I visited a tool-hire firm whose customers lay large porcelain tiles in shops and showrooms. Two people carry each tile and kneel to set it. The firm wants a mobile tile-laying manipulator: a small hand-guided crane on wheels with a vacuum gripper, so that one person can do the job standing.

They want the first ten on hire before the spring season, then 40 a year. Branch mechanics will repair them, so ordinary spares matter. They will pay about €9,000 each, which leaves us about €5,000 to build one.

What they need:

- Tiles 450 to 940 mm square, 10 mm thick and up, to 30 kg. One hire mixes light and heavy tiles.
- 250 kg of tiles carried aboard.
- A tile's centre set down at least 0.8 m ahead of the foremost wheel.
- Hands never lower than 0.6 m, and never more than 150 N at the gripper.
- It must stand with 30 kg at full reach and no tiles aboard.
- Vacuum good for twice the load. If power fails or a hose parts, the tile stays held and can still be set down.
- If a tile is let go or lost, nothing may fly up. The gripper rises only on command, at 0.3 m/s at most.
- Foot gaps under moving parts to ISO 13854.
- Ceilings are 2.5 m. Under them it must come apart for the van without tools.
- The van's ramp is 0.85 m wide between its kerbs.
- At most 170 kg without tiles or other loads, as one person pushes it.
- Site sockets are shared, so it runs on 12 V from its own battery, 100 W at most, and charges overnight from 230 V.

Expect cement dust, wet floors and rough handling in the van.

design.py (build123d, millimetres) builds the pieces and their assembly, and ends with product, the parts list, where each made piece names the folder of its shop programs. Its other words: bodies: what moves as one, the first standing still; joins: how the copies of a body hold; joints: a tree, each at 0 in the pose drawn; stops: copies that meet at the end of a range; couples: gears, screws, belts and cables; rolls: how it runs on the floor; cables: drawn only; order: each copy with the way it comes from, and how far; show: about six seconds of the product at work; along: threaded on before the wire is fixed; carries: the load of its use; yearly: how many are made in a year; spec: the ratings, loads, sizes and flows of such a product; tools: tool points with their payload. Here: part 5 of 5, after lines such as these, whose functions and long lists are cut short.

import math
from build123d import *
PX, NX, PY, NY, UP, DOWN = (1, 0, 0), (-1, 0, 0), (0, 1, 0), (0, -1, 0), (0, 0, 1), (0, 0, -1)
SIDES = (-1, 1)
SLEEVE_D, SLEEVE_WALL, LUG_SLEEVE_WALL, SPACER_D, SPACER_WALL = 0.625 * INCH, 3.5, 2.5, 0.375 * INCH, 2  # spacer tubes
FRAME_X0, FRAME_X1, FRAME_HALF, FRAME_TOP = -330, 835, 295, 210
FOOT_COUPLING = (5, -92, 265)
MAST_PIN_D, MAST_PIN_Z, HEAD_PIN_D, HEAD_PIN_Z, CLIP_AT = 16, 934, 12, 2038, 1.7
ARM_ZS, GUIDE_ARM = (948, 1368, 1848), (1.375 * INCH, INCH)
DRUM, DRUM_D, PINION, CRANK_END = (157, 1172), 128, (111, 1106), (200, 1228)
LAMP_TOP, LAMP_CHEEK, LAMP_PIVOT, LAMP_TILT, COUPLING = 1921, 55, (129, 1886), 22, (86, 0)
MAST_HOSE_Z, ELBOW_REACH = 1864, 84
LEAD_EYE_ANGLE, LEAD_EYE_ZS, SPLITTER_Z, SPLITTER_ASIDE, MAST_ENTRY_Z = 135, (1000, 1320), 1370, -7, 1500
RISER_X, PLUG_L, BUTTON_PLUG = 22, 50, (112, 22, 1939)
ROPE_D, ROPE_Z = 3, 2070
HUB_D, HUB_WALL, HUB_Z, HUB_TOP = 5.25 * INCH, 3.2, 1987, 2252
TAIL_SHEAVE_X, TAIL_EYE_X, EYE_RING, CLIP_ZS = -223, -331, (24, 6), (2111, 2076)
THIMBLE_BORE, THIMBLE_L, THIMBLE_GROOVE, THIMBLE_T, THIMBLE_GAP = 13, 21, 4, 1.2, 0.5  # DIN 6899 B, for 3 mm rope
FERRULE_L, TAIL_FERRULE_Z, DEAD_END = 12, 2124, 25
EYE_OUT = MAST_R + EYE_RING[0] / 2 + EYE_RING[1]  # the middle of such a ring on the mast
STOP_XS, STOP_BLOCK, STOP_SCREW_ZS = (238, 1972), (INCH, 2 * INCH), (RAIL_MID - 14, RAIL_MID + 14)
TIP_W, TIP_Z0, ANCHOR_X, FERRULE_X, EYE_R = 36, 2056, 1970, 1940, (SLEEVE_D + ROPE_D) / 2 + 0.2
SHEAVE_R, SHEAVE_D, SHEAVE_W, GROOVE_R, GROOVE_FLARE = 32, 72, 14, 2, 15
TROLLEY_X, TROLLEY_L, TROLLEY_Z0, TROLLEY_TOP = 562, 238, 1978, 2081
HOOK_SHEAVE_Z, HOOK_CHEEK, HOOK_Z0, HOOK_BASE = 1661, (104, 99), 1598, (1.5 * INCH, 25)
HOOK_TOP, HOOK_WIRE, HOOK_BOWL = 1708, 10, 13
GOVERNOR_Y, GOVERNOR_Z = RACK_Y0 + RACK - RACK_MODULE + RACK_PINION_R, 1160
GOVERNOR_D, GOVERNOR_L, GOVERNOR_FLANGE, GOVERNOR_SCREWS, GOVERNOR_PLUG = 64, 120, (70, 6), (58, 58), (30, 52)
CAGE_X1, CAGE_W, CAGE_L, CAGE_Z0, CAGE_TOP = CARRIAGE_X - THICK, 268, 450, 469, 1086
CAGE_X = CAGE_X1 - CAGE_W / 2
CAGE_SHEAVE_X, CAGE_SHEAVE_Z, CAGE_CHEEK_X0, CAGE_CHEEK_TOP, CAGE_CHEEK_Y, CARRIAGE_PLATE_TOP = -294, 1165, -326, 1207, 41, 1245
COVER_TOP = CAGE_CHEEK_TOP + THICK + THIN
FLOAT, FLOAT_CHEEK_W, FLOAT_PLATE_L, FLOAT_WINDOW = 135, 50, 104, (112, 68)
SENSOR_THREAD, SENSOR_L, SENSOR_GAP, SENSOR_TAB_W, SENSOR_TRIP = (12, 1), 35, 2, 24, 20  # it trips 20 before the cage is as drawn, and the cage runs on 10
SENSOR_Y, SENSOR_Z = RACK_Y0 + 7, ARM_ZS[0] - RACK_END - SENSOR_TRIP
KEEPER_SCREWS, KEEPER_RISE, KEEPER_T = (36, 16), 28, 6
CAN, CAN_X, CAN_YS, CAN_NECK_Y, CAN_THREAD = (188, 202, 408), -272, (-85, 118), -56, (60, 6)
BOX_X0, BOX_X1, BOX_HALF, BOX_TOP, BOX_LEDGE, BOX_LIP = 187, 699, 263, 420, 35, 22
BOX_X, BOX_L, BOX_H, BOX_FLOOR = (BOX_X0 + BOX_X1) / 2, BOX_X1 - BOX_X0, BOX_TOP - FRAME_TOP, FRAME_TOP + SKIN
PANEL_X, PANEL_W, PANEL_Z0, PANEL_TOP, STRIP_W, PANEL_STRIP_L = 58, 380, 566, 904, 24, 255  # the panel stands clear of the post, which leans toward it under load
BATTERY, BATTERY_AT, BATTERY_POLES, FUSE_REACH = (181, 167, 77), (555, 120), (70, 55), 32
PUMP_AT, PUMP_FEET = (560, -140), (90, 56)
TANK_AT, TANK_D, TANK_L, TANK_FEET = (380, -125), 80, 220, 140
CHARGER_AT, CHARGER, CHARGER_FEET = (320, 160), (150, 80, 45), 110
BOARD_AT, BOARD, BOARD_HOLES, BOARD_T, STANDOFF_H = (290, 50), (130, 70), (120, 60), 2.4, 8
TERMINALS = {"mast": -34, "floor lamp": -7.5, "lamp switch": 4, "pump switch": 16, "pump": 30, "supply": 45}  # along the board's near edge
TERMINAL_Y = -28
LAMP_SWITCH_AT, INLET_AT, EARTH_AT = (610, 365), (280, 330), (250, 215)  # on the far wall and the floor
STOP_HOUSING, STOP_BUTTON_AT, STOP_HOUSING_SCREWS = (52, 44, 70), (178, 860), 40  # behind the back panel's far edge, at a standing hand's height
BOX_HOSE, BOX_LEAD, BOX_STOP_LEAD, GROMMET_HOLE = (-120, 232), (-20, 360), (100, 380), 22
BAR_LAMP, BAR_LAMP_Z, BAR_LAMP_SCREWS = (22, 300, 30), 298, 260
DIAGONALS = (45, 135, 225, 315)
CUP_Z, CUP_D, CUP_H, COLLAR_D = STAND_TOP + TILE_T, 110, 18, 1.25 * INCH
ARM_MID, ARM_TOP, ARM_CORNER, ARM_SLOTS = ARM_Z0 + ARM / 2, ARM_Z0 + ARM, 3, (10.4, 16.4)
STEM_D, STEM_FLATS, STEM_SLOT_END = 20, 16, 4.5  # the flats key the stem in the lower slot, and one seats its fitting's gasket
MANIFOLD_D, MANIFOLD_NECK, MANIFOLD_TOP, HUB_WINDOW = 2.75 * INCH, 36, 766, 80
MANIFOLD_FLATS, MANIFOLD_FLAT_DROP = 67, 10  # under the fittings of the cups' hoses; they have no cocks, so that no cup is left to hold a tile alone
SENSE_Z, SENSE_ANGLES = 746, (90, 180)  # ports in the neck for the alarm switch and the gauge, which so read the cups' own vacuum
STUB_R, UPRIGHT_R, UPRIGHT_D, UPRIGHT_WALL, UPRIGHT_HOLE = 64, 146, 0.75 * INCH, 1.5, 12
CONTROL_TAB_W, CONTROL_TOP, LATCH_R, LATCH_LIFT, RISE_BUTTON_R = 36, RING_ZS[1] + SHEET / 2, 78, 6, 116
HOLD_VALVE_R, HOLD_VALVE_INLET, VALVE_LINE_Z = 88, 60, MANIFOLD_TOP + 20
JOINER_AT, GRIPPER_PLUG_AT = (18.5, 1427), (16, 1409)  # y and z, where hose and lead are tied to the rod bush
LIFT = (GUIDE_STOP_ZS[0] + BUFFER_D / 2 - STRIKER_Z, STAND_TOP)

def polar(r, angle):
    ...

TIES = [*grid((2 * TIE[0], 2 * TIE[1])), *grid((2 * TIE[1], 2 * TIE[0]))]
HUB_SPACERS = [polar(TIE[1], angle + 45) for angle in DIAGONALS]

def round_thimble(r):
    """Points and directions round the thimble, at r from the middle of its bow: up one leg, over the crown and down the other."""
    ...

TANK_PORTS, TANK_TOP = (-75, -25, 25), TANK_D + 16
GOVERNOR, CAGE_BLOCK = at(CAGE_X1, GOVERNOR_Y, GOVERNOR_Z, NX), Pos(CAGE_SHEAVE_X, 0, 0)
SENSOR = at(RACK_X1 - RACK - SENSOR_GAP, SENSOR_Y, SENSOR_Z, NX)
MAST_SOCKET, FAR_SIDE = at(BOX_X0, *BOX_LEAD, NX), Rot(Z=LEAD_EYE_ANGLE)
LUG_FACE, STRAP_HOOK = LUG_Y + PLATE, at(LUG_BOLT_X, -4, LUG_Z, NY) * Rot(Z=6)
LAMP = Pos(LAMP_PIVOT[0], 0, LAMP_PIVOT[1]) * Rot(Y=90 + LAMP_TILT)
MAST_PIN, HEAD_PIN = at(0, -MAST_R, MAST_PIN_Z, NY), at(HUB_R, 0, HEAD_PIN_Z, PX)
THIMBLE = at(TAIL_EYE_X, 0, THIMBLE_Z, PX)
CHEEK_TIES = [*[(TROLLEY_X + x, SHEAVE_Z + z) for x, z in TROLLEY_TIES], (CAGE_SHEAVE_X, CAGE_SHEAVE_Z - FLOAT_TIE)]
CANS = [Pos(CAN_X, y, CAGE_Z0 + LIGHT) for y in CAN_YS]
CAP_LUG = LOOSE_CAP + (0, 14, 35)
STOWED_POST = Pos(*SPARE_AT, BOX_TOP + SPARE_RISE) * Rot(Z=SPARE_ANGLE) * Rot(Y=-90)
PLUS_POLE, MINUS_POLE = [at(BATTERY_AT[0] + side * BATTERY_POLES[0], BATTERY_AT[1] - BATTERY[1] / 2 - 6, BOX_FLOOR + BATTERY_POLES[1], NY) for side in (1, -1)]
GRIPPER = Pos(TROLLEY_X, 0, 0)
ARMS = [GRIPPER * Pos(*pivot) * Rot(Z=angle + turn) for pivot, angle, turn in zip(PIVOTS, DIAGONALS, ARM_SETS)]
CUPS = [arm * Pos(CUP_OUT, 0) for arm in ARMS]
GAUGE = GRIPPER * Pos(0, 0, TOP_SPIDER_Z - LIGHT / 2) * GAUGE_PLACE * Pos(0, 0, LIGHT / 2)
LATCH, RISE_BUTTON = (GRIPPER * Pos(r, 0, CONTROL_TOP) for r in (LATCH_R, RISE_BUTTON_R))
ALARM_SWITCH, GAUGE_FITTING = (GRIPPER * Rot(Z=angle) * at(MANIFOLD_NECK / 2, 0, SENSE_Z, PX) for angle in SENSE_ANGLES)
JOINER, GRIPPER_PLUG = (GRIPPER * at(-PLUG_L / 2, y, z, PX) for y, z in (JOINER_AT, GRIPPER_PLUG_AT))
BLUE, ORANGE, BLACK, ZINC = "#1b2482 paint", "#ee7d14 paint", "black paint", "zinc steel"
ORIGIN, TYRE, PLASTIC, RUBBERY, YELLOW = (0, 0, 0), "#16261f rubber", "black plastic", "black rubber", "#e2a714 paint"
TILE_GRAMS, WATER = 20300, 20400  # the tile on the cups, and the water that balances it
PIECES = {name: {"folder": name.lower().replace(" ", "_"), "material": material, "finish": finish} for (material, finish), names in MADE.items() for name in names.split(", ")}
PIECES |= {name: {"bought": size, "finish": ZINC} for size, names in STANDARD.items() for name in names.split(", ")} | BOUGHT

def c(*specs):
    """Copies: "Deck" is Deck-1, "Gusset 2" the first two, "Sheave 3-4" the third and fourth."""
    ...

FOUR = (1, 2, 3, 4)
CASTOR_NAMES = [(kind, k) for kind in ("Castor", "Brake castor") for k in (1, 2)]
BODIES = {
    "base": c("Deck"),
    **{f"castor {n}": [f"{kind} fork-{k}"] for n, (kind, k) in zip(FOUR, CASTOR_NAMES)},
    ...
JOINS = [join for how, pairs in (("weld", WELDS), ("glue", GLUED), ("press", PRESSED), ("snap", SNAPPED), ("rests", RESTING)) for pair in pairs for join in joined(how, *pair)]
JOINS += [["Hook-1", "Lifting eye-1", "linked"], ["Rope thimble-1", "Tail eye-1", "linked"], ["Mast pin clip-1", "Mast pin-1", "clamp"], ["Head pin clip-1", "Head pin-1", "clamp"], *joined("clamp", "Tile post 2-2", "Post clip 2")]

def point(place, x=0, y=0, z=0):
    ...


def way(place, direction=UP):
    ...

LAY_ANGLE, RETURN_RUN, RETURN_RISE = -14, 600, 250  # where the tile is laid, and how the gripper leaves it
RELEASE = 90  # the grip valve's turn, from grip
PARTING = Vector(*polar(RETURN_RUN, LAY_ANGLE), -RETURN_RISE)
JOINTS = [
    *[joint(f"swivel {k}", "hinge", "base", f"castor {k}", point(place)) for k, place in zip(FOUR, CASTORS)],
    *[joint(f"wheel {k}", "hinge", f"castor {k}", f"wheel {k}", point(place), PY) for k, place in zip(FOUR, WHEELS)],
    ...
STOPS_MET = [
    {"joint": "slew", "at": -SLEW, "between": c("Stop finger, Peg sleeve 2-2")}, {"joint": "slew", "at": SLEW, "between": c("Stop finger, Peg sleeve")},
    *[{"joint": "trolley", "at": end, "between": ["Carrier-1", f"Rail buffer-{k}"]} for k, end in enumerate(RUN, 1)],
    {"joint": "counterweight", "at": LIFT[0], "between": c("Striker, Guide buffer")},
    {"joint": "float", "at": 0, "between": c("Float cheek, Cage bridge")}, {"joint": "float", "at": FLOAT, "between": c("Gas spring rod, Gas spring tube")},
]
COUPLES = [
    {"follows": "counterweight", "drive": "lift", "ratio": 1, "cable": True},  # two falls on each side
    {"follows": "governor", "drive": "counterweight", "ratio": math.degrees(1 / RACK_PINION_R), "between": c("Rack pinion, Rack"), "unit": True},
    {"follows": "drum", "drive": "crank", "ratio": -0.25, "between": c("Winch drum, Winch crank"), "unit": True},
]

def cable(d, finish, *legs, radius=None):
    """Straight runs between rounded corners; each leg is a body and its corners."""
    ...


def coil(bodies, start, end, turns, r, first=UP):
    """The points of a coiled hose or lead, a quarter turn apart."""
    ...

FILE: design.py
def both_coils(r):
    """From the mast to the trolley, and on down to the gripper."""
    return [*coil(("mast", "trolley"), (270, -58, 1899), (530, -64, 1953), 20, r), *coil(("trolley", "hook block"), (570, -70, 1916), (484, -92, 1474), 14, r, NX)]


def on_gripper(r, angle, z):
    return point(GRIPPER, *polar(r, angle), z)


def terminal(name, out=0, aside=0):
    return BOARD_AT[0] + TERMINALS[name] + aside, BOARD_AT[1] + TERMINAL_Y - out, FRAME_TOP + STANDOFF_H + BOARD_T + 5


def beside_mast(aside, z, out=EYE_OUT):
    """A point on the far side, in line with the eyes."""
    return point(FAR_SIDE, out, aside, z)


def through_eyes(side):
    """From the post's foot up through both eyes."""
    return [beside_mast(side * 4.5, z) for z in (480, LEAD_EYE_ZS[1] + 15)]


def into_mast(side):
    """A lead from the splitter in by one grommet and out by the other."""
    aside, low = -side * ABREAST, MAST_ENTRY_Z - BELOW
    return (*[beside_mast(SPLITTER_ASIDE + aside, SPLITTER_Z + PLUG_L + z) for z in (0, 15)], beside_mast(aside, low - 30), beside_mast(aside, low), beside_mast(aside, low, 0),
            (RISER_X, side * ABREAST, 1640), (RISER_X, side * ABREAST, MAST_HOSE_Z - BELOW))


def down_upright(side):
    """The gauge's hose or the sensing lead, side by side down the second upright and in under the low spider."""
    place = GRIPPER * Rot(Z=DIAGONALS[1])
    return [point(place, r, side * 2.05, z) for r, z in ((UPRIGHT_R, 1372 + side * 4), (UPRIGHT_R, SENSE_Z + 6))]


def to_stop_button(side):
    """From inside the box's grommet up behind the back panel."""
    x, y, z = PANEL_X - STOP_HOUSING[0] / 2 + side * 3, BOX_STOP_LEAD[0] + side * 3, BOX_STOP_LEAD[1]
    return (230, y, z), (130, y, z), (x, STOP_BUTTON_AT[0] + 10, 560), (x, STOP_BUTTON_AT[0] + 10, STOP_BUTTON_AT[1] - STOP_HOUSING[2] / 2)


def to_tank(name, port):
    x, y, z = terminal(name)[0], TANK_AT[1] + TANK_PORTS[port], TANK_Z + 45
    return "base", terminal(name), (x, y, terminal(name)[2]), (x, y, z), (TANK_AT[0] - 21, y, z)


HOSE, LEAD, RED, COIL_R = "#1f6fe0 plastic", "black rubber", "red plastic", 31
ABOVE, BELOW, ABREAST = 2.6, 4.2, 2.3  # a hose and two leads share a grommet
TANK_Z, PLUS, MINUS = BOX_FLOOR + TANK_TOP, point(PLUS_POLE, -FUSE_REACH, 0, 12), point(MINUS_POLE)
FALL_XS, HOOK_LOOP_Z, CAGE_LOOP_Z = (TROLLEY_X - SHEAVE_R, TROLLEY_X + SHEAVE_R), HOOK_SHEAVE_Z - SHEAVE_R, CAGE_SHEAVE_Z - SHEAVE_R
CAGE_FALL_XS, KEEPER_Z = (CAGE_SHEAVE_X - SHEAVE_R, CAGE_SHEAVE_X + SHEAVE_R), COVER_TOP + KEEPER_RISE + KEEPER_T
THIMBLE_ROPE_R, TAIL_FERRULE_TOP = (THIMBLE_BORE + ROPE_D) / 2 + THIMBLE_T + 0.2, TAIL_FERRULE_Z + FERRULE_L / 2
ROPE = cable(ROPE_D, "stainless steel", ("mast", *[(TAIL_EYE_X, -ROPE_D / 2, z) for z in (TAIL_FERRULE_TOP, CLIP_ZS[1], 2050)]),
             ("cage", (CAGE_FALL_XS[0], 0, KEEPER_Z)), ("float", *[(x, 0, CAGE_LOOP_Z) for x in CAGE_FALL_XS]), ("cage", (CAGE_FALL_XS[1], 0, KEEPER_Z)),
             ("mast", (TAIL_SHEAVE_X - SHEAVE_R, 0, ROPE_Z), (STOP_XS[0], 0, ROPE_Z)),
             ("trolley", (FALL_XS[0], 0, ROPE_Z), (FALL_XS[0], 0, TROLLEY_Z0)),
             ("hook block", (FALL_XS[0], 0, HOOK_TOP), (FALL_XS[0], 0, HOOK_LOOP_Z), (FALL_XS[1], 0, HOOK_LOOP_Z), (FALL_XS[1], 0, HOOK_TOP)),
             ("trolley", (FALL_XS[1], 0, TROLLEY_Z0), (FALL_XS[1], 0, ROPE_Z)), ("mast", (FERRULE_X, 0, ROPE_Z)), radius=SHEAVE_R)
ROPE["through"] += [["mast", [ANCHOR_X + x, 0, ROPE_Z + z], list(direction)] for x, z, direction in
                    ((0, -EYE_R, PX), (EYE_R, 0, UP), (0, EYE_R, NX), (FERRULE_X - ANCHOR_X - 6, 1.5, NX))]  # the swaged eye round the anchor sleeve
ROPE["through"][:0] = [  # from the dead end up through clips and ferrule, and round the thimble in the tail ring
    *[["mast", [TAIL_EYE_X, ROPE_D / 2, z], list(UP)] for z in (CLIP_ZS[1] - DEAD_END, TAIL_FERRULE_TOP)],
    *[["mast", point(THIMBLE, *spot), way(THIMBLE, direction)] for spot, direction in round_thimble(THIMBLE_ROPE_R)]]
COILED_HOSE = {"d": 8, "finish": HOSE, "through": [
    ["mast", [COUPLING[0] + ELBOW_REACH - 6, 0, LAMP_TOP + 18], list(PX)], ["mast", [215, -8, LAMP_TOP + 16], [0.9, -0.4, -0.1]],
    *both_coils(COIL_R),
    ["gripper", [432, -56, 1412], [0, 0.9, -0.4]], ["gripper", point(GRIPPER, -85, 8, 1414), [0.9, 0.3, 0.3]], ["gripper", point(JOINER, z=-8), list(PX)], ["gripper", point(JOINER, z=16), list(PX)]]}
BUTTON_LEAD = {"d": 4, "finish": HOSE, "through": [  # bonded along the inside of the coils
    ["mast", [BUTTON_PLUG[0] + PLUG_L, *BUTTON_PLUG[1:]], list(PX)], ["mast", [217, -2, LAMP_TOP + 14], [0.9, -0.4, -0.1]], *both_coils(COIL_R - 6),
    ["gripper", [440, -52, 1408], [0, 0.9, -0.4]], ["gripper", point(GRIPPER, -85, 2, 1403), [0.9, 0.4, 0.1]], ["gripper", point(GRIPPER_PLUG, z=-8), list(PX)], ["gripper", point(GRIPPER_PLUG), list(PX)]]}
# Supply: the battery gives 12 V, 22 Ah through a 15 A fuse on its pole; the charger feeds it 6 A from the 230 V inlet, whose earth goes to a stud in the box.
# The stop button cuts the plus lead to the board, whose fuse is 10 A. Without power the governor's brake is on, the valves keep the tile held, and it can be set down.
# Board: pump 5 A by relay K1 while the vacuum switch is closed; work lamp 0.75 A and floor lamp 0.5 A through a 2 A fuse and the lamp switch; brake and controls through a 2 A fuse.
# The mast's lead has eight cores, which part in the splitter: LAMPS and GND to the work lamp; BRAKE, GND, FREE and SENSE to the governor and on to the return sensor;
# CTRL, BUTTON, HELD and FREE along the coils to the rise button (BUTTON), and on to the alarm switch (HELD) and the grip valve's switch (FREE).
# Relay K3 opens the governor's brake, 0.8 A, while the button is held and either the cups have their vacuum, or the valve is at release and the sensor sees the rack.
# The button carries only K3's coil, and a diode with a suppressor lies straight across the brake's. The buzzer sounds at grip short of -54 kPa, and for some seconds when the power fails.
# Air: cups, manifold with alarm switch and gauge, grip valve, hold valve, coiled hose, mast, filter, reservoir, check valve, pump.
# No valve shuts a leaking cup off, so one bad seal shows on the gauge and stops the lift. The hold valve keeps the tile if a hose parts.
CABLES = [
    ROPE, COILED_HOSE, BUTTON_LEAD,
    cable(3, "black fabric", ("mast", (DRUM[0] - 31, -4, DRUM[1] - 38)), ("strap hook", point(STRAP_HOOK, 0, 56))),
    cable(8, HOSE, ("base", (PUMP_AT[0] - 93, PUMP_AT[1] - 16, BOX_FLOOR + 86), (PUMP_AT[0] - 112, PUMP_AT[1] - 16, BOX_FLOOR + 86),
                    (TANK_AT[0] + 41, TANK_AT[1] + TANK_PORTS[0], TANK_Z + 30), (TANK_AT[0] + 22, TANK_AT[1] + TANK_PORTS[0], TANK_Z + 30)), radius=25),
    cable(8, HOSE, ("base", (TANK_AT[0] - 30, TANK_AT[1] + TANK_PORTS[1], TANK_Z + 60), (300, TANK_AT[1] + TANK_PORTS[1], TANK_Z + 60), (250, *BOX_HOSE), (140, *BOX_HOSE),
                    (45, *FOOT_COUPLING[1:]), (FOOT_COUPLING[0] - 16, *FOOT_COUPLING[1:]))),
    cable(8, HOSE, ("base", (FOOT_COUPLING[0] - PLUG_L + 16, *FOOT_COUPLING[1:]), (-92, *FOOT_COUPLING[1:]), (-92, 44, 290), (-60, 48, 380)),
          ("mast", *through_eyes(1), beside_mast(9, SPLITTER_Z + 10, EYE_OUT + 4), beside_mast(2, 1455, EYE_OUT + 17), beside_mast(0, MAST_ENTRY_Z + ABOVE, EYE_OUT + 17),
           beside_mast(0, MAST_ENTRY_Z + ABOVE, RISER_X), (-RISER_X, 0, 1640), (-RISER_X, 0, MAST_HOSE_Z + ABOVE), (*COUPLING, MAST_HOSE_Z + ABOVE), (*COUPLING, LAMP_TOP - 10)), radius=26),
    cable(8, HOSE, ("gripper", point(JOINER, z=PLUG_L - 16), point(JOINER, z=PLUG_L + 16), on_gripper(84, 4, 1410), on_gripper(140, 12, 1398), on_gripper(UPRIGHT_R, DIAGONALS[0], 1385),
                    on_gripper(UPRIGHT_R, DIAGONALS[0], VALVE_LINE_Z), *[point(GRIPPER * Pos(HOLD_VALVE_R, 0), *polar(r, HOLD_VALVE_INLET), VALVE_LINE_Z) for r in (52, 10)]), radius=25),  # down inside an upright
    cable(4, HOSE, ("gripper", point(GAUGE, -5, 0, -38), point(GAUGE, -40, 0, -38), on_gripper(140, 166, 1376), *down_upright(1), on_gripper(90, 165, SENSE_Z), point(GAUGE_FITTING, z=40), point(GAUGE_FITTING, z=6))),
    cable(8, HOSE, ("gripper", on_gripper(HOLD_VALVE_R - 10, 0, VALVE_LINE_Z), on_gripper(24, 0, VALVE_LINE_Z))),
    *[cable(6, HOSE, ("gripper", on_gripper(MANIFOLD_FLATS / 2 + 8, angle, ARM_MID), on_gripper(MANIFOLD_FLATS / 2 + 38, angle, ARM_MID)), (f"arm {k}", point(arm, 0, 14, ARM_MID), point(arm, 50, 14, ARM_MID)),
            (f"cup {k}", point(cup, -50, 0, ARM_MID), point(cup, -STEM_FLATS / 2 - 8, 0, ARM_MID))) for k, angle, arm, cup in zip(FOUR, DIAGONALS, ARMS, CUPS)],
    cable(4, LEAD, ("base", PLUS, (PLUS[0], 2, PLUS[2]), (PLUS[0], 2, 392), (300, BOX_STOP_LEAD[0] + 3, 392), *to_stop_button(1))),
    cable(4, LEAD, ("base", terminal("supply", 0, -2.5), terminal("supply", 26, -2.5), (*terminal("supply", 26, -2.5)[:2], 300), (320, BOX_STOP_LEAD[0] - 3, BOX_STOP_LEAD[1]), *to_stop_button(-1))),
    cable(4, LEAD, ("base", MINUS, (MINUS[0], 2, MINUS[2]), terminal("supply", 20, 2.5), terminal("supply", 0, 2.5))),
    *[cable(3, colour, ("base", (CHARGER_AT[0] + CHARGER[0] / 2, CHARGER_AT[1] + y, BOX_FLOOR + 25), (430, CHARGER_AT[1] + y, BOX_FLOOR + 25), (430 + y / 2, 14 + y / 2, 294),
                        (post[0], 14 + y / 2, 294), (post[0], post[1] + 3, post[2] + rise))) for colour, y, post, rise in ((RED, -8, PLUS, 10), (LEAD, 8, MINUS, 6))],
    cable(7, LEAD, ("base", (INLET_AT[0], BOX_HALF - 30, INLET_AT[1]), (INLET_AT[0], 190, INLET_AT[1]), (205, CHARGER_AT[1], 300), (205, CHARGER_AT[1], BOX_FLOOR + 25),
                    (CHARGER_AT[0] - CHARGER[0] / 2, CHARGER_AT[1], BOX_FLOOR + 25))),
    cable(3, "#7fb023 plastic", ("base", (INLET_AT[0] - 6, BOX_HALF - 30, INLET_AT[1]), (INLET_AT[0] - 6, EARTH_AT[1], INLET_AT[1]), (*EARTH_AT, 280), (*EARTH_AT, FRAME_TOP + 10))),
    cable(6, LEAD, ("base", terminal("pump"), terminal("pump", 34), (*terminal("pump", 34)[:2], 320), (660, -40, 320), (690 - 12, PUMP_AT[1], BOX_FLOOR + 44), (PUMP_AT[0] + 80, PUMP_AT[1], BOX_FLOOR + 44))),
    cable(5, LEAD, to_tank("pump switch", 2)),
    cable(4, LEAD, ("base", terminal("lamp switch"), terminal("lamp switch", 16), (*terminal("lamp switch", 16)[:2], LAMP_SWITCH_AT[1]), (LAMP_SWITCH_AT[0], 170, LAMP_SWITCH_AT[1]),
                    (LAMP_SWITCH_AT[0], BOX_HALF - 30, LAMP_SWITCH_AT[1]))),
    cable(4, LEAD, ("base", terminal("floor lamp"), terminal("floor lamp", 24), (*terminal("floor lamp", 24)[:2], 335), (650, -12, 335), (672, 0, BAR_LAMP_Z), (BOX_X1, 0, BAR_LAMP_Z))),
    cable(8, LEAD, ("base", terminal("mast"), (terminal("mast")[0], BOX_LEAD[0], terminal("mast")[2]), (terminal("mast")[0], *BOX_LEAD), point(MAST_SOCKET, z=-30))),
    cable(8, LEAD, ("base", point(MAST_SOCKET, z=58), point(MAST_SOCKET, z=92), (70, 76, BOX_LEAD[1] + 20), (-48, 68, BOX_LEAD[1] + 20)),
          ("mast", *through_eyes(-1), beside_mast(SPLITTER_ASIDE, SPLITTER_Z - 12), beside_mast(SPLITTER_ASIDE, SPLITTER_Z))),
    cable(4, LEAD, ("mast", *into_mast(-1), (80, -ABREAST, MAST_HOSE_Z - BELOW), point(LAMP, 30, 0, -6))),
    cable(4, LEAD, ("mast", *into_mast(1), (78, ABREAST, MAST_HOSE_Z - BELOW), (78, 76, MAST_HOSE_Z - BELOW), (70, 76, BUTTON_PLUG[2]), (86, *BUTTON_PLUG[1:]), BUTTON_PLUG)),
    cable(4, LEAD, ("gripper", point(GRIPPER_PLUG, z=PLUG_L), point(GRIPPER_PLUG, z=PLUG_L + 14), on_gripper(70, 32, 1385), on_gripper(112, 22, 1362), point(RISE_BUTTON, 0, 34, -16), point(RISE_BUTTON, 0, 7, -16))),
    cable(4, LEAD, ("gripper", point(RISE_BUTTON, 0, -7, -16), point(RISE_BUTTON, 0, -34, -16), on_gripper(104, 340, 1366), on_gripper(45, 20, 1374), on_gripper(70, 90, 1372), on_gripper(140, 104, 1368),
                    *down_upright(-1), point(ALARM_SWITCH, 4, 0, 70), point(ALARM_SWITCH, 4, 0, 40))),
    cable(3, LEAD, ("gripper", point(ALARM_SWITCH, -4, 0, 40), point(ALARM_SWITCH, -4, 0, 72), point(GRIPPER, 4, 90, VALVE_LINE_Z), point(GRIPPER, 4, 28, VALVE_LINE_Z))),
    cable(4, LEAD, ("mast", beside_mast(SPLITTER_ASIDE, SPLITTER_Z + PLUG_L, EYE_OUT + 4), beside_mast(SPLITTER_ASIDE, SPLITTER_Z + PLUG_L + 22, EYE_OUT + 4),
                    beside_mast(SPLITTER_ASIDE, SPLITTER_Z + PLUG_L + 22, EYE_OUT + 50), beside_mast(SPLITTER_ASIDE, 1060, EYE_OUT + 50)),
          ("cage", (-100, 170, 1060), (-120, 175, GOVERNOR_Z), (CAGE_X1 - GOVERNOR_PLUG[0], 175, GOVERNOR_Z), point(GOVERNOR, GOVERNOR_PLUG[1], 0, GOVERNOR_PLUG[0]))),  # hangs slack behind the mast
    cable(3, LEAD, ("cage", point(GOVERNOR, GOVERNOR_PLUG[1], 0, GOVERNOR_PLUG[0] + 4), point(GOVERNOR, GOVERNOR_PLUG[1] + 14, 0, GOVERNOR_PLUG[0] + 4), (-212, 148, 1110), (-212, 90, 1060),
                    (-212, SENSOR_Y, 980), (-212, SENSOR_Y, SENSOR_Z), point(SENSOR, z=SENSOR_L))),  # down through the roof's window
    cable(3, ZINC, ("mast", point(HEAD_PIN, -27, 0, 12), (98, -34, 1965), (70, -44, LAMP_TOP + 1))),  # lanyards of the pins and their clips
    cable(3, ZINC, ("mast", point(HEAD_PIN, -53, -8, -HUB_D - CLIP_AT), (-68, -50, 1945), (-5, -60, LAMP_TOP + 1))),
    cable(3, ZINC, ("mast", point(MAST_PIN, -67, 0, 24), (-84, -50, 895), (-84, -13, ARM_ZS[0]))),
    cable(3, PLASTIC, ("trolley", (TROLLEY_X, -8, CHEEK_TIES[2][1] - SPACER_D / 2), (TROLLEY_X, -8, 1964), (536, -36, 1964), (530, -60, 1982))),  # ties the coiled hose to the trolley
    *[cable(1.5, PLASTIC, ("gripper", *[point(GRIPPER, x, y, z) for x, y in ((-10.1, end), (-10.1, -10.1), (10.1, -10.1), (10.1, end))]), radius=10.1)
      for end, z in ((JOINER_AT[0] - 7.5, JOINER_AT[1]), (GRIPPER_PLUG_AT[0] - 5, GRIPPER_PLUG_AT[1]))],  # ties round the rod bush
    cable(3, PLASTIC, ("cage", point(CANS[0], 0, CAN_NECK_Y - 30, CAN[2] + 6), point(CANS[0], -4, CAN_NECK_Y - 56, CAN[2] + 2), CAP_LUG + (0, 0, 30)), ("cap", CAP_LUG)),
]

# ---- The product: order of assembly


def put(names, side=UP, travel=60, **more):
    return [{"put": [names] if names[0] == "@" else c(names), "from": list(side), "travel": travel, **more}]


def one_by_one(name, sides, travel=60, first=1):
    return [step for k, side in enumerate(sides, first) for step in put(f"{name} {k}-{k}", side, travel)]


def moved(names, *path):
    return [{"put": [names] if names[0] == "@" else c(names), "path": [list(move) for move in path]}]


def group(name, *steps):
    return [{"group": name, "steps": sum(steps, [])}]


def sheave_fitted(k, side, travel):
    """The bearing is pressed in and takes its spacers; all goes between the cheeks, and the bolt through it."""
    name = f"sheave {k}"
    return (group(name, put(f"Sheave {k}-{k}"), put(f"Bearing outer ring {k}-{k}, Bearing inner ring {k}-{k}", NY, 20), put(f"Circlip {k}-{k}", NY, 10),
                  one_by_one("Sheave spacer", (PY, NY), 20, 2 * k - 1))
            + put("@" + name, side, travel) + put(f"Sheave bolt {k}-{k}", NY) + put(f"Sheave nut {k}-{k}", PY, 20))


def track_wheel_fitted(k):
    side, name = (NY, PY)[1 - k % 2], f"track wheel {k}"
    return (put(f"Wheel spacer {k}-{k}", side, 20) + group(name, put(f"Track wheel {k}-{k}"), put(f"Bearing outer ring {k + 5}-{k + 5}, Bearing inner ring {k + 5}-{k + 5}", side, 20),
                                                             put(f"Circlip {k + 5}-{k + 5}", side, 10))
            + put("@" + name, side, 20) + put(f"Axle washer {k}-{k}", side, 10) + put(f"Axle screw {k}-{k}", side, 15))


def arm_fitted(k, arm):
    """The stem takes its fitting before it goes into the arm; the arm is lowered over its pivot bolt, between two washers."""
    name = f"arm {k}"
    return (group(name, put(f"Cup arm {k}-{k}"), put(f"Arm cap {k}-{k}", way(arm, PX), 20), put(f"Arm sleeve {k}-{k}", DOWN, 65),
                  group(f"stem {k}", put(f"Cup stem {k}-{k}"), put(f"Stem fitting {k}-{k}", way(arm, NX), 15), put(f"Suction cup {k}-{k}", DOWN, 20)), put(f"@stem {k}", DOWN, 100),
                  put(f"Knob washer {k}-{k}", UP, 40), put(f"Star knob {k}-{k}", UP, 40))
            + put(f"Friction washer {k}-{k}", UP, 85) + put("@" + name, UP, 85) + put(f"Friction washer {k + 4}-{k + 4}", UP, 25))


CAN_PATH = (0, 0, 24), (CAGE_X - CAN_X, 0, 0), (0, CAGE_L + 20, 0)
OUTWARD = [(*polar(1, angle), 0) for angle in DIAGONALS]
ORDER = sum([
    put("Side tube"), put("Cross tube 2, Box bearer 2, Deck", PY), put("Side tube 2-2", PY), put("Tube cap 2", NX, 10), put("Tube cap 3-4", PX, 10), put("Castor pad 4, Fork loop 4", DOWN, 20),
    put("Tread pad 2", UP, 10), *[put(f"{kind} plate {k}-{k}, {kind} seal {k}-{k}, {kind} fork {k}-{k}, {kind} wheel {k}-{k}, {kind} tyre {k}-{k}", DOWN, 20) for kind, k in CASTOR_NAMES],
    *[moved(f"Castor screw {k}-{k}", (0, 0, -14), (0, -40 if k % 2 else 40, 0), (0, 0, -60)) for k in range(1, 17)],
    group("box", put("Box body"), put("Clinch nut 6, Standoff 4", DOWN, 10), put("Box rear", NX, 45), put("Box front", PX, 45), moved("Box grommet 2", (10, 0, 0), (40, 0, 0), (0, 0, 220)),
          put("Floor lamp, Floor lamp lens", PX, 20), moved("Floor lamp screw 2", (-45, 0, 0), (0, 0, 150)), put("Lamp switch, Mains inlet", PY, 50), put("Switch nut, Inlet nut", NY, 45),
          put("Mast socket", NX, 40), put("Inlet nut 2-2", PX, 35), put("Earth stud", DOWN, 15), put("Earth nut", UP, 15), put("Control board", UP, 230), put("Board screw 4", UP, 10), put("Vacuum pump, Reservoir, Charger", UP, 230),
          group("battery", put("Battery"), put("Battery fuse", NY, 10), put("Pole screw", NY, 15)), put("@battery", UP, 230),
          put("Plant screw 8", DOWN, 15), put("Check valve, Filter, Vacuum switch", UP, 120), put("Battery holder", UP, 230), put("Holder screw 2", UP, 15)),
    put("@box", UP, 30), group("lid", put("Box lid"), put("Clinch nut 7-8", DOWN, 10), put("Post clip 2", UP, 10), put("Clip screw 2", UP, 45)), put("@lid", UP, 20), put("Lid screw 4", UP, 15),
    group("stand", put("Cross bearer"), put("Long bearer 2", UP, 20), put("Cross bearer 2-2", DOWN, 20), put("Stand leg 4", DOWN, 20), put("Leg foot 4", DOWN, 10), put("Panel post 2", NX, 20), put("Post cap 2", UP, 10), put("Back panel", UP, 60),
          put("Side arm", PY, 20), put("Post socket", PY, 20), put("Socket foot", DOWN, 15), put("Bearer strip 2", UP, 10), put("Panel strip 2", PX, 10), put("Strip screw 6", PX, 15),
          put("Stop housing, Stop button", NX, 20), put("Stop housing screw 2", PX, 15)),
    put("@stand", UP, 230), put("Stand washer 4", DOWN, 60), put("Stand bolt 4", DOWN, 75),
    group("tile post", put("Tile post"), put("Post grip", UP, 30), put("Grip pin", NY, 30), put("Post plug", DOWN, 15)), put("@tile post", UP, 80),
    group("spare post", put("Tile post 2-2"), put("Post grip 2-2", way(STOWED_POST), 30), put("Grip pin 2-2", way(STOWED_POST, NY), 30),
          put("Post plug 2-2", way(STOWED_POST, DOWN), 15)), put("@spare post", way(STOWED_POST, DOWN), 700),
    group("post", put("Post"), put("Spindle", DOWN, 50), put("Stop finger", NX, 20), put("Mast seat", UP, 350), put("Post ring", UP, 320), put("Post ring 2-2", UP, 60), put("Dust ring", DOWN, 180)),
    # The slew bearing is built and set on the bench: only the cups and the seal are pressed, and both cones slide on to the spindle
    group("slew", put("Bearing housing"), put("Housing flange", UP, 70), put("Stop peg 2", UP, 60), put("Slew bearing cup", UP, 40), put("Slew bearing cup 2-2", DOWN, 30),
          put("Slew bearing cone", UP, 40), put("Shaft seal", UP, 20), put("@post", UP, 230), put("Slew bearing cone 2-2", DOWN, 45), put("Grease shield", DOWN, 20), put("Spindle nut", DOWN, 20),
          put("Peg sleeve 2", UP, 50), *[moved(f"Drag shoe {k}-{k}", (0, 0, 60), (0, side * 80, 0)) for k, side in enumerate(SIDES, 1)],
          put("Disc springs 2", NY, 10), put("Drag screw 2", NY, 55), put("Drag washer 2", PY, 15), put("Drag nut 2", PY, 15)),
    moved("@slew", (0, 0, 115), (-300, 0, 0)), put("Foot bolt 2-5", UP, 40), moved("Foot bolt, Foot bolt 6-6", (0, 0, 40), (30, 0, 0), (0, 0, 700)),  # the front two go in under the back panel
    put("Foot nut 6", DOWN, 25), put("Foot coupling", NY, 30),
    group("mast", put("Mast"), put("Mast web 2", UP, 120), put("Guide arm 3", NX, 20), put("Rack lug 3", PY, 20), put("Winch bracket, Mast lug 2, Lamp guard", PX, 30), put("Lamp bracket", UP, 400),
          put("Lead eye 2", way(FAR_SIDE, PX), 10), one_by_one("Mast grommet", (PX, way(FAR_SIDE, PX)), 10), put("Guide rail, Carriage", NX, 20), put("Guide screw 2", NX, 30), put("Guide buffer 2", NX, 15), put("Buffer screw 2", NX, 45), put("Buffer nut", PX, 15),
          put("Rack", PY, 20), put("Rack washer 3", PX, 10), put("Rack screw 3", PX, 50),
          put("Winch frame, Winch drum, Winch strap, Winch crank, Crank grip", PX, 20), put("Winch nut 3", NX, 12), put("Winch screw 3", PX, 21),
          group("parking bar", put("Lug sleeve"), put("Strap hook", NY, 50)), put("@parking bar", PX, 50), put("Lug bolt", NY, 115), put("Lug nut", PY, 25),
          group("slew handle", put("Slew handle"), put("Hose hook", UP, 20)), put("@slew handle", NY, 20), put("Handle screw 2", NY, 50), moved("Handle nut", (0, 12, 0), (0, 0, -70)), moved("Handle nut 2-2", (0, 12, 0), (0, 0, 80)),
          put("Hose coupling", UP, 25), put("Coupling nut", DOWN, 15), moved("Work lamp, Work lamp lens", (25, 0, -2), (15, 0, -12), (60, 0, 0)), one_by_one("Lamp screw", (NY, PY), 15)),
    put("@mast", UP, 340), put("Mast pin", NY, 140), moved("Mast pin clip", (30, 0, 0), (0, 80, 0)), put("Lead splitter, Lead plug", PY, 30), put("Mast plug", NX, 20),
    group("jib", put("Hub"), put("Hub cap", UP, 10), put("Rope boss", NX, 10), put("Jib tube", PX, 20), put("Saddle nut", PX, 65), put("Tail tube", NX, 20), put("Tail cap", NX, 10), one_by_one("Gusset", (NY, PY), 40),
          put("Gusset web, Hanger pad, Tail housing, Tail eye", DOWN, 130), put("Carry handle", PY, 10), put("Top bush", DOWN, 280), put("Neck bush", DOWN, 40),
          one_by_one("Bush screw", OUTWARD[:2] * 2, 12), sheave_fitted(2, DOWN, 90)),
    put("@jib", UP, 195), put("Head pin", PX, 155), put("Head pin clip", way(HEAD_PIN, NX), 40),

    group("saddle", put("Saddle"), put("Saddle plate", DOWN, 10)), put("@saddle", PX, 150), put("Saddle washer", UP, 10), put("Saddle bolt", UP, 30),
    group("rail", put("Rail"), group("rear stop", put("Stop block"), put("Rail buffer", PX, 25)), put("@rear stop", NX, 80),
          group("rear strap", put("Rope guide"), one_by_one("Rear strap", (NY, PY), 10)), put("@rear strap", DOWN, 110), put("Stop screw 2", NY, 20), put("Stop screw 3-4", PY, 20)),
    put("@rail", DOWN, 50), put("Hanger screw 4", DOWN, 90),
    group("trolley", put("Carrier"), put("Slit guide 2", DOWN, 10), put("Slit guide screw 2", DOWN, 30), put("Wheel axle 2", NY, 40), *map(track_wheel_fitted, FOUR),
          group("trolley frame", put("Trolley bridge"), one_by_one("Trolley cheek", (NY, PY), 10), put("Keeper pin 2", NY, 45)), put("@trolley frame", DOWN, 10), put("Carrier screw 2", DOWN, 110),
          sheave_fitted(3, NX, 120), sheave_fitted(4, PX, 120), put("Cheek spacer 3", DOWN, 70), put("Cheek screw 3", NY, 50), put("Cheek nut 3", PY, 15),
          put("Drag barrel", NY, 40), put("Drag spring", PY, 45), put("Drag plunger", PY, 20)),
    put("@trolley", PX, 1600),
    group("front stop", put("Stop block 2-2"), put("Rail buffer 2-2", NX, 25)), put("@front stop", PX, 50),
    group("tip", put("Tip plate"), one_by_one("Tip cheek", (NY, PY), 10), put("Tip eye", PX, 10)), put("@tip", PX, 40), put("Stop screw 5-6", NY, 20), put("Stop screw 7-8", PY, 20),
    put("Anchor sleeve", DOWN, 30), put("Anchor bolt", NY, 85), put("Anchor nut", PY, 20), put("Rope ferrule", DOWN, 30),
    group("cage", put("Cage floor"), put("Cage post 4", UP, 40), group("roof", put("Cage roof"), put("Roof rib 2", DOWN, 50)), put("@roof", UP, 50),
          put("Cage band", PX, 280), put("Carriage plate", PX, 10), put("Cage cheek 2", UP, 10),
          put("Cage bridge", UP, 10), put("Striker, Pinion guard", PX, 10), put("Corner pad 4", UP, 10), put("Corner pad 5-8", DOWN, 10)),
    put("@cage", NX, 20), moved("Carriage screw 4", (-20, 0, 0), (0, 0, 100)),
    group("governor", put("Governor case, Governor shaft"), put("Rack pinion", PX, 20), put("Pinion washer", PX, 10), put("Pinion screw", PX, 15)), put("@governor", NX, 35), put("Governor screw 4", NX, 15),
    # The float goes up through the roof, and each gas spring's tube is turned on its rod into the bridge
    group("float", put("Float plate"), put("Float cheek 2", UP, 10), put("Cheek spacer 4-4", PX, 35), put("Cheek screw 4-4", NY, 50), put("Cheek nut 4-4", PY, 15), sheave_fitted(1, UP, 85),
          *[put(f"Gas spring tube {k}-{k}, Gas spring rod {k}-{k}", UP, 10) for k in (1, 2)]),
    moved("@float", (0, 0, -180), (-220, 0, 0)), put("Return sensor", NX, 20), put("Sensor nut", NX, 35),
    group("cover", put("Block cover"), put("Cover back, Cover front", DOWN, 110)), put("@cover", UP, 110), put("Keeper spacer 4", UP, 10), put("Rope keeper", UP, 10), put("Keeper screw 4", UP, 50),
    group("can", put("Water can"), put("Can cap 2-2", UP, 30)), moved("Open can", *CAN_PATH), moved("@can", *CAN_PATH), put("Can cap", NY, 100),
    # The thimble is opened at its point, hung in the ring and closed. The lower clip holds the rope's length until the gripper hangs and the tail's ferrule is swaged.
    [{"put": c("Rope thimble"), "in_place": "opened"}], put("Rope clip 2-2", NY, 30), put("Tile", PX, 950),
    group("hook block", put("Hook base"), one_by_one("Hook cheek", (NY, PY), 10), put("Hook swivel, Hook, Hook latch", DOWN, 25), sheave_fitted(5, PX, 100)),
    put("@hook block", NY, 100),
    group("gripper", put("High plate"), put("Hub stub 4", UP, 10), put("Low spider", UP, 10), one_by_one("Ring half", (UP, UP), 10), put("Upright 4", UP, 10), put("Top spider", UP, 10), one_by_one("Ring half", (UP, UP), 130, 3),
          put("Control tab", DOWN, 30), one_by_one("Hose grommet", (DOWN, UP) * 2, 10), moved("Latch body, Latch pin", (0, 0, 45), (180, 0, 0)), put("Rise button", UP, 130),
          moved("Latch nut, Button nut", (0, 0, -60), (180, 0, 0)), put("Hold valve", UP, 20), put("Hold valve nut", DOWN, 20),
          put("Rod bush", DOWN, 20), put("Lifting eye", UP, 20), put("Vacuum gauge", way(GAUGE), 55), moved("Gauge ring", way(GAUGE, (0, 0, -50)), (0, 0, -200), (300, 0, 0)),
          *[group(f"handwheel {k}", put(f"Handwheel disc {k}-{k}"), put(f"Handwheel boss {k}-{k}", UP, 10)) for k in (1, 2)],
          moved("@handwheel 1", (0, 0, 100), (300, 0, 0)), moved("@handwheel 2", (0, 0, -100), (300, 0, 0)), put("Valve rod", DOWN, 720), put("Rod screw 2-2", NY, 250), moved("Rod screw 3-3", (0, -110, 0), (0, 0, -150), (0, -150, 0)),
          # The hub is stacked on its standing bolts, and then offered up to the frame
          group("hub", put("Manifold"), *[put(f"Manifold fitting {k}-{k}", side, 12) for k, side in zip(FOUR, OUTWARD)], put("Low plate", DOWN, 25), put("Manifold screw 2", DOWN, 20),
                put("Grip valve, Valve stem", UP, 15), put("Pivot bolt 4, Tie bolt 12", DOWN, 85), put("Hub spacer 4, Stop sleeve 8", UP, 85), *[arm_fitted(k, arm) for k, arm in zip(FOUR, ARMS)]),
          put("@hub", DOWN, 120), put("Alarm switch", PY, 130), put("Gauge fitting", NX, 130), put("Hose joiner, Lead plug 2-2", PY, 120),
          put("Rod screw", NY, 15), *[moved(f"Pivot nut {k}-{k}", (0, 0, 14), (*polar(160, angle), 0)) for k, angle in zip(FOUR, DIAGONALS)],
          *[moved(f"Tie nut {k}-{k}", (0, 0, 14), (x, y, 0)) for k, (x, y) in enumerate(TIES + HUB_SPACERS, 1)]),
    moved("@gripper", (0, 0, 12), (0, -900, 0)), put("Rope ferrule 2-2", NY, 30), put("Rope clip", NY, 30),
], [])

product = {
    "name": "Mobile counterweighted tile-laying manipulator",
    "yearly": 40,
    "pieces": PIECES,
    "bodies": BODIES,
    "joins": JOINS,
    "joints": JOINTS,
    "stops": STOPS_MET,
    "couples": COUPLES,
    "rolls": {"along": list(PX), "wheels": [[f"wheel {n}", f"{kind} tyre-{k}"] for n, (kind, k) in zip(FOUR, CASTOR_NAMES)]},
    "cables": CABLES,
    "order": ORDER,
    "tools": [{"on": "Low plate-1", "at": [TROLLEY_X, 0, CUP_Z], "payload_kg": 30}],
    "carries": [{"on": c("Bearer strip 2"), "newtons": 2450}],
    "show": [
        {"move": {"roll": 150}, "seconds": 0.7}, {"move": {"lift": -120}, "light": True, "seconds": 0.6},
        {"move": {"trolley": 1150}, "seconds": 1.2}, {"move": {"slew": LAY_ANGLE, "yaw": -LAY_ANGLE}, "seconds": 0.9}, {"move": {"lift": LIFT[1]}, "seconds": 1.2},
        {"move": {"latch": LATCH_LIFT}, "seconds": 0.2}, {"move": {"valve": RELEASE}, "seconds": 0.4},
        {"move": {"lift": LIFT[1] - RETURN_RISE, "float": FLOAT, "trolley": 1150 - RETURN_RUN, "tile": PARTING.length}, "seconds": 1.1},
    ],
    "spec": {
        "size": [2465, 950, 2262],
        "volts": 12, "watts": 100,
        # 0.6 bar below the air outside
        "flows": [{"of": "air", "bar": 0.6, "in": point(CUPS[0], z=CUP_Z + 10), "out": point(CUPS[0], -STEM_FLATS / 2 - 12, z=ARM_MID), "bore": 2},
                  {"of": "air", "bar": 0.6, "in": on_gripper(MANIFOLD_FLATS / 2 + 12, DIAGONALS[0], ARM_MID), "out": on_gripper(0, 0, MANIFOLD_TOP + 5), "bore": 4}],
        "grams": 153000 + 6000 + WATER + TILE_GRAMS,
    },
}
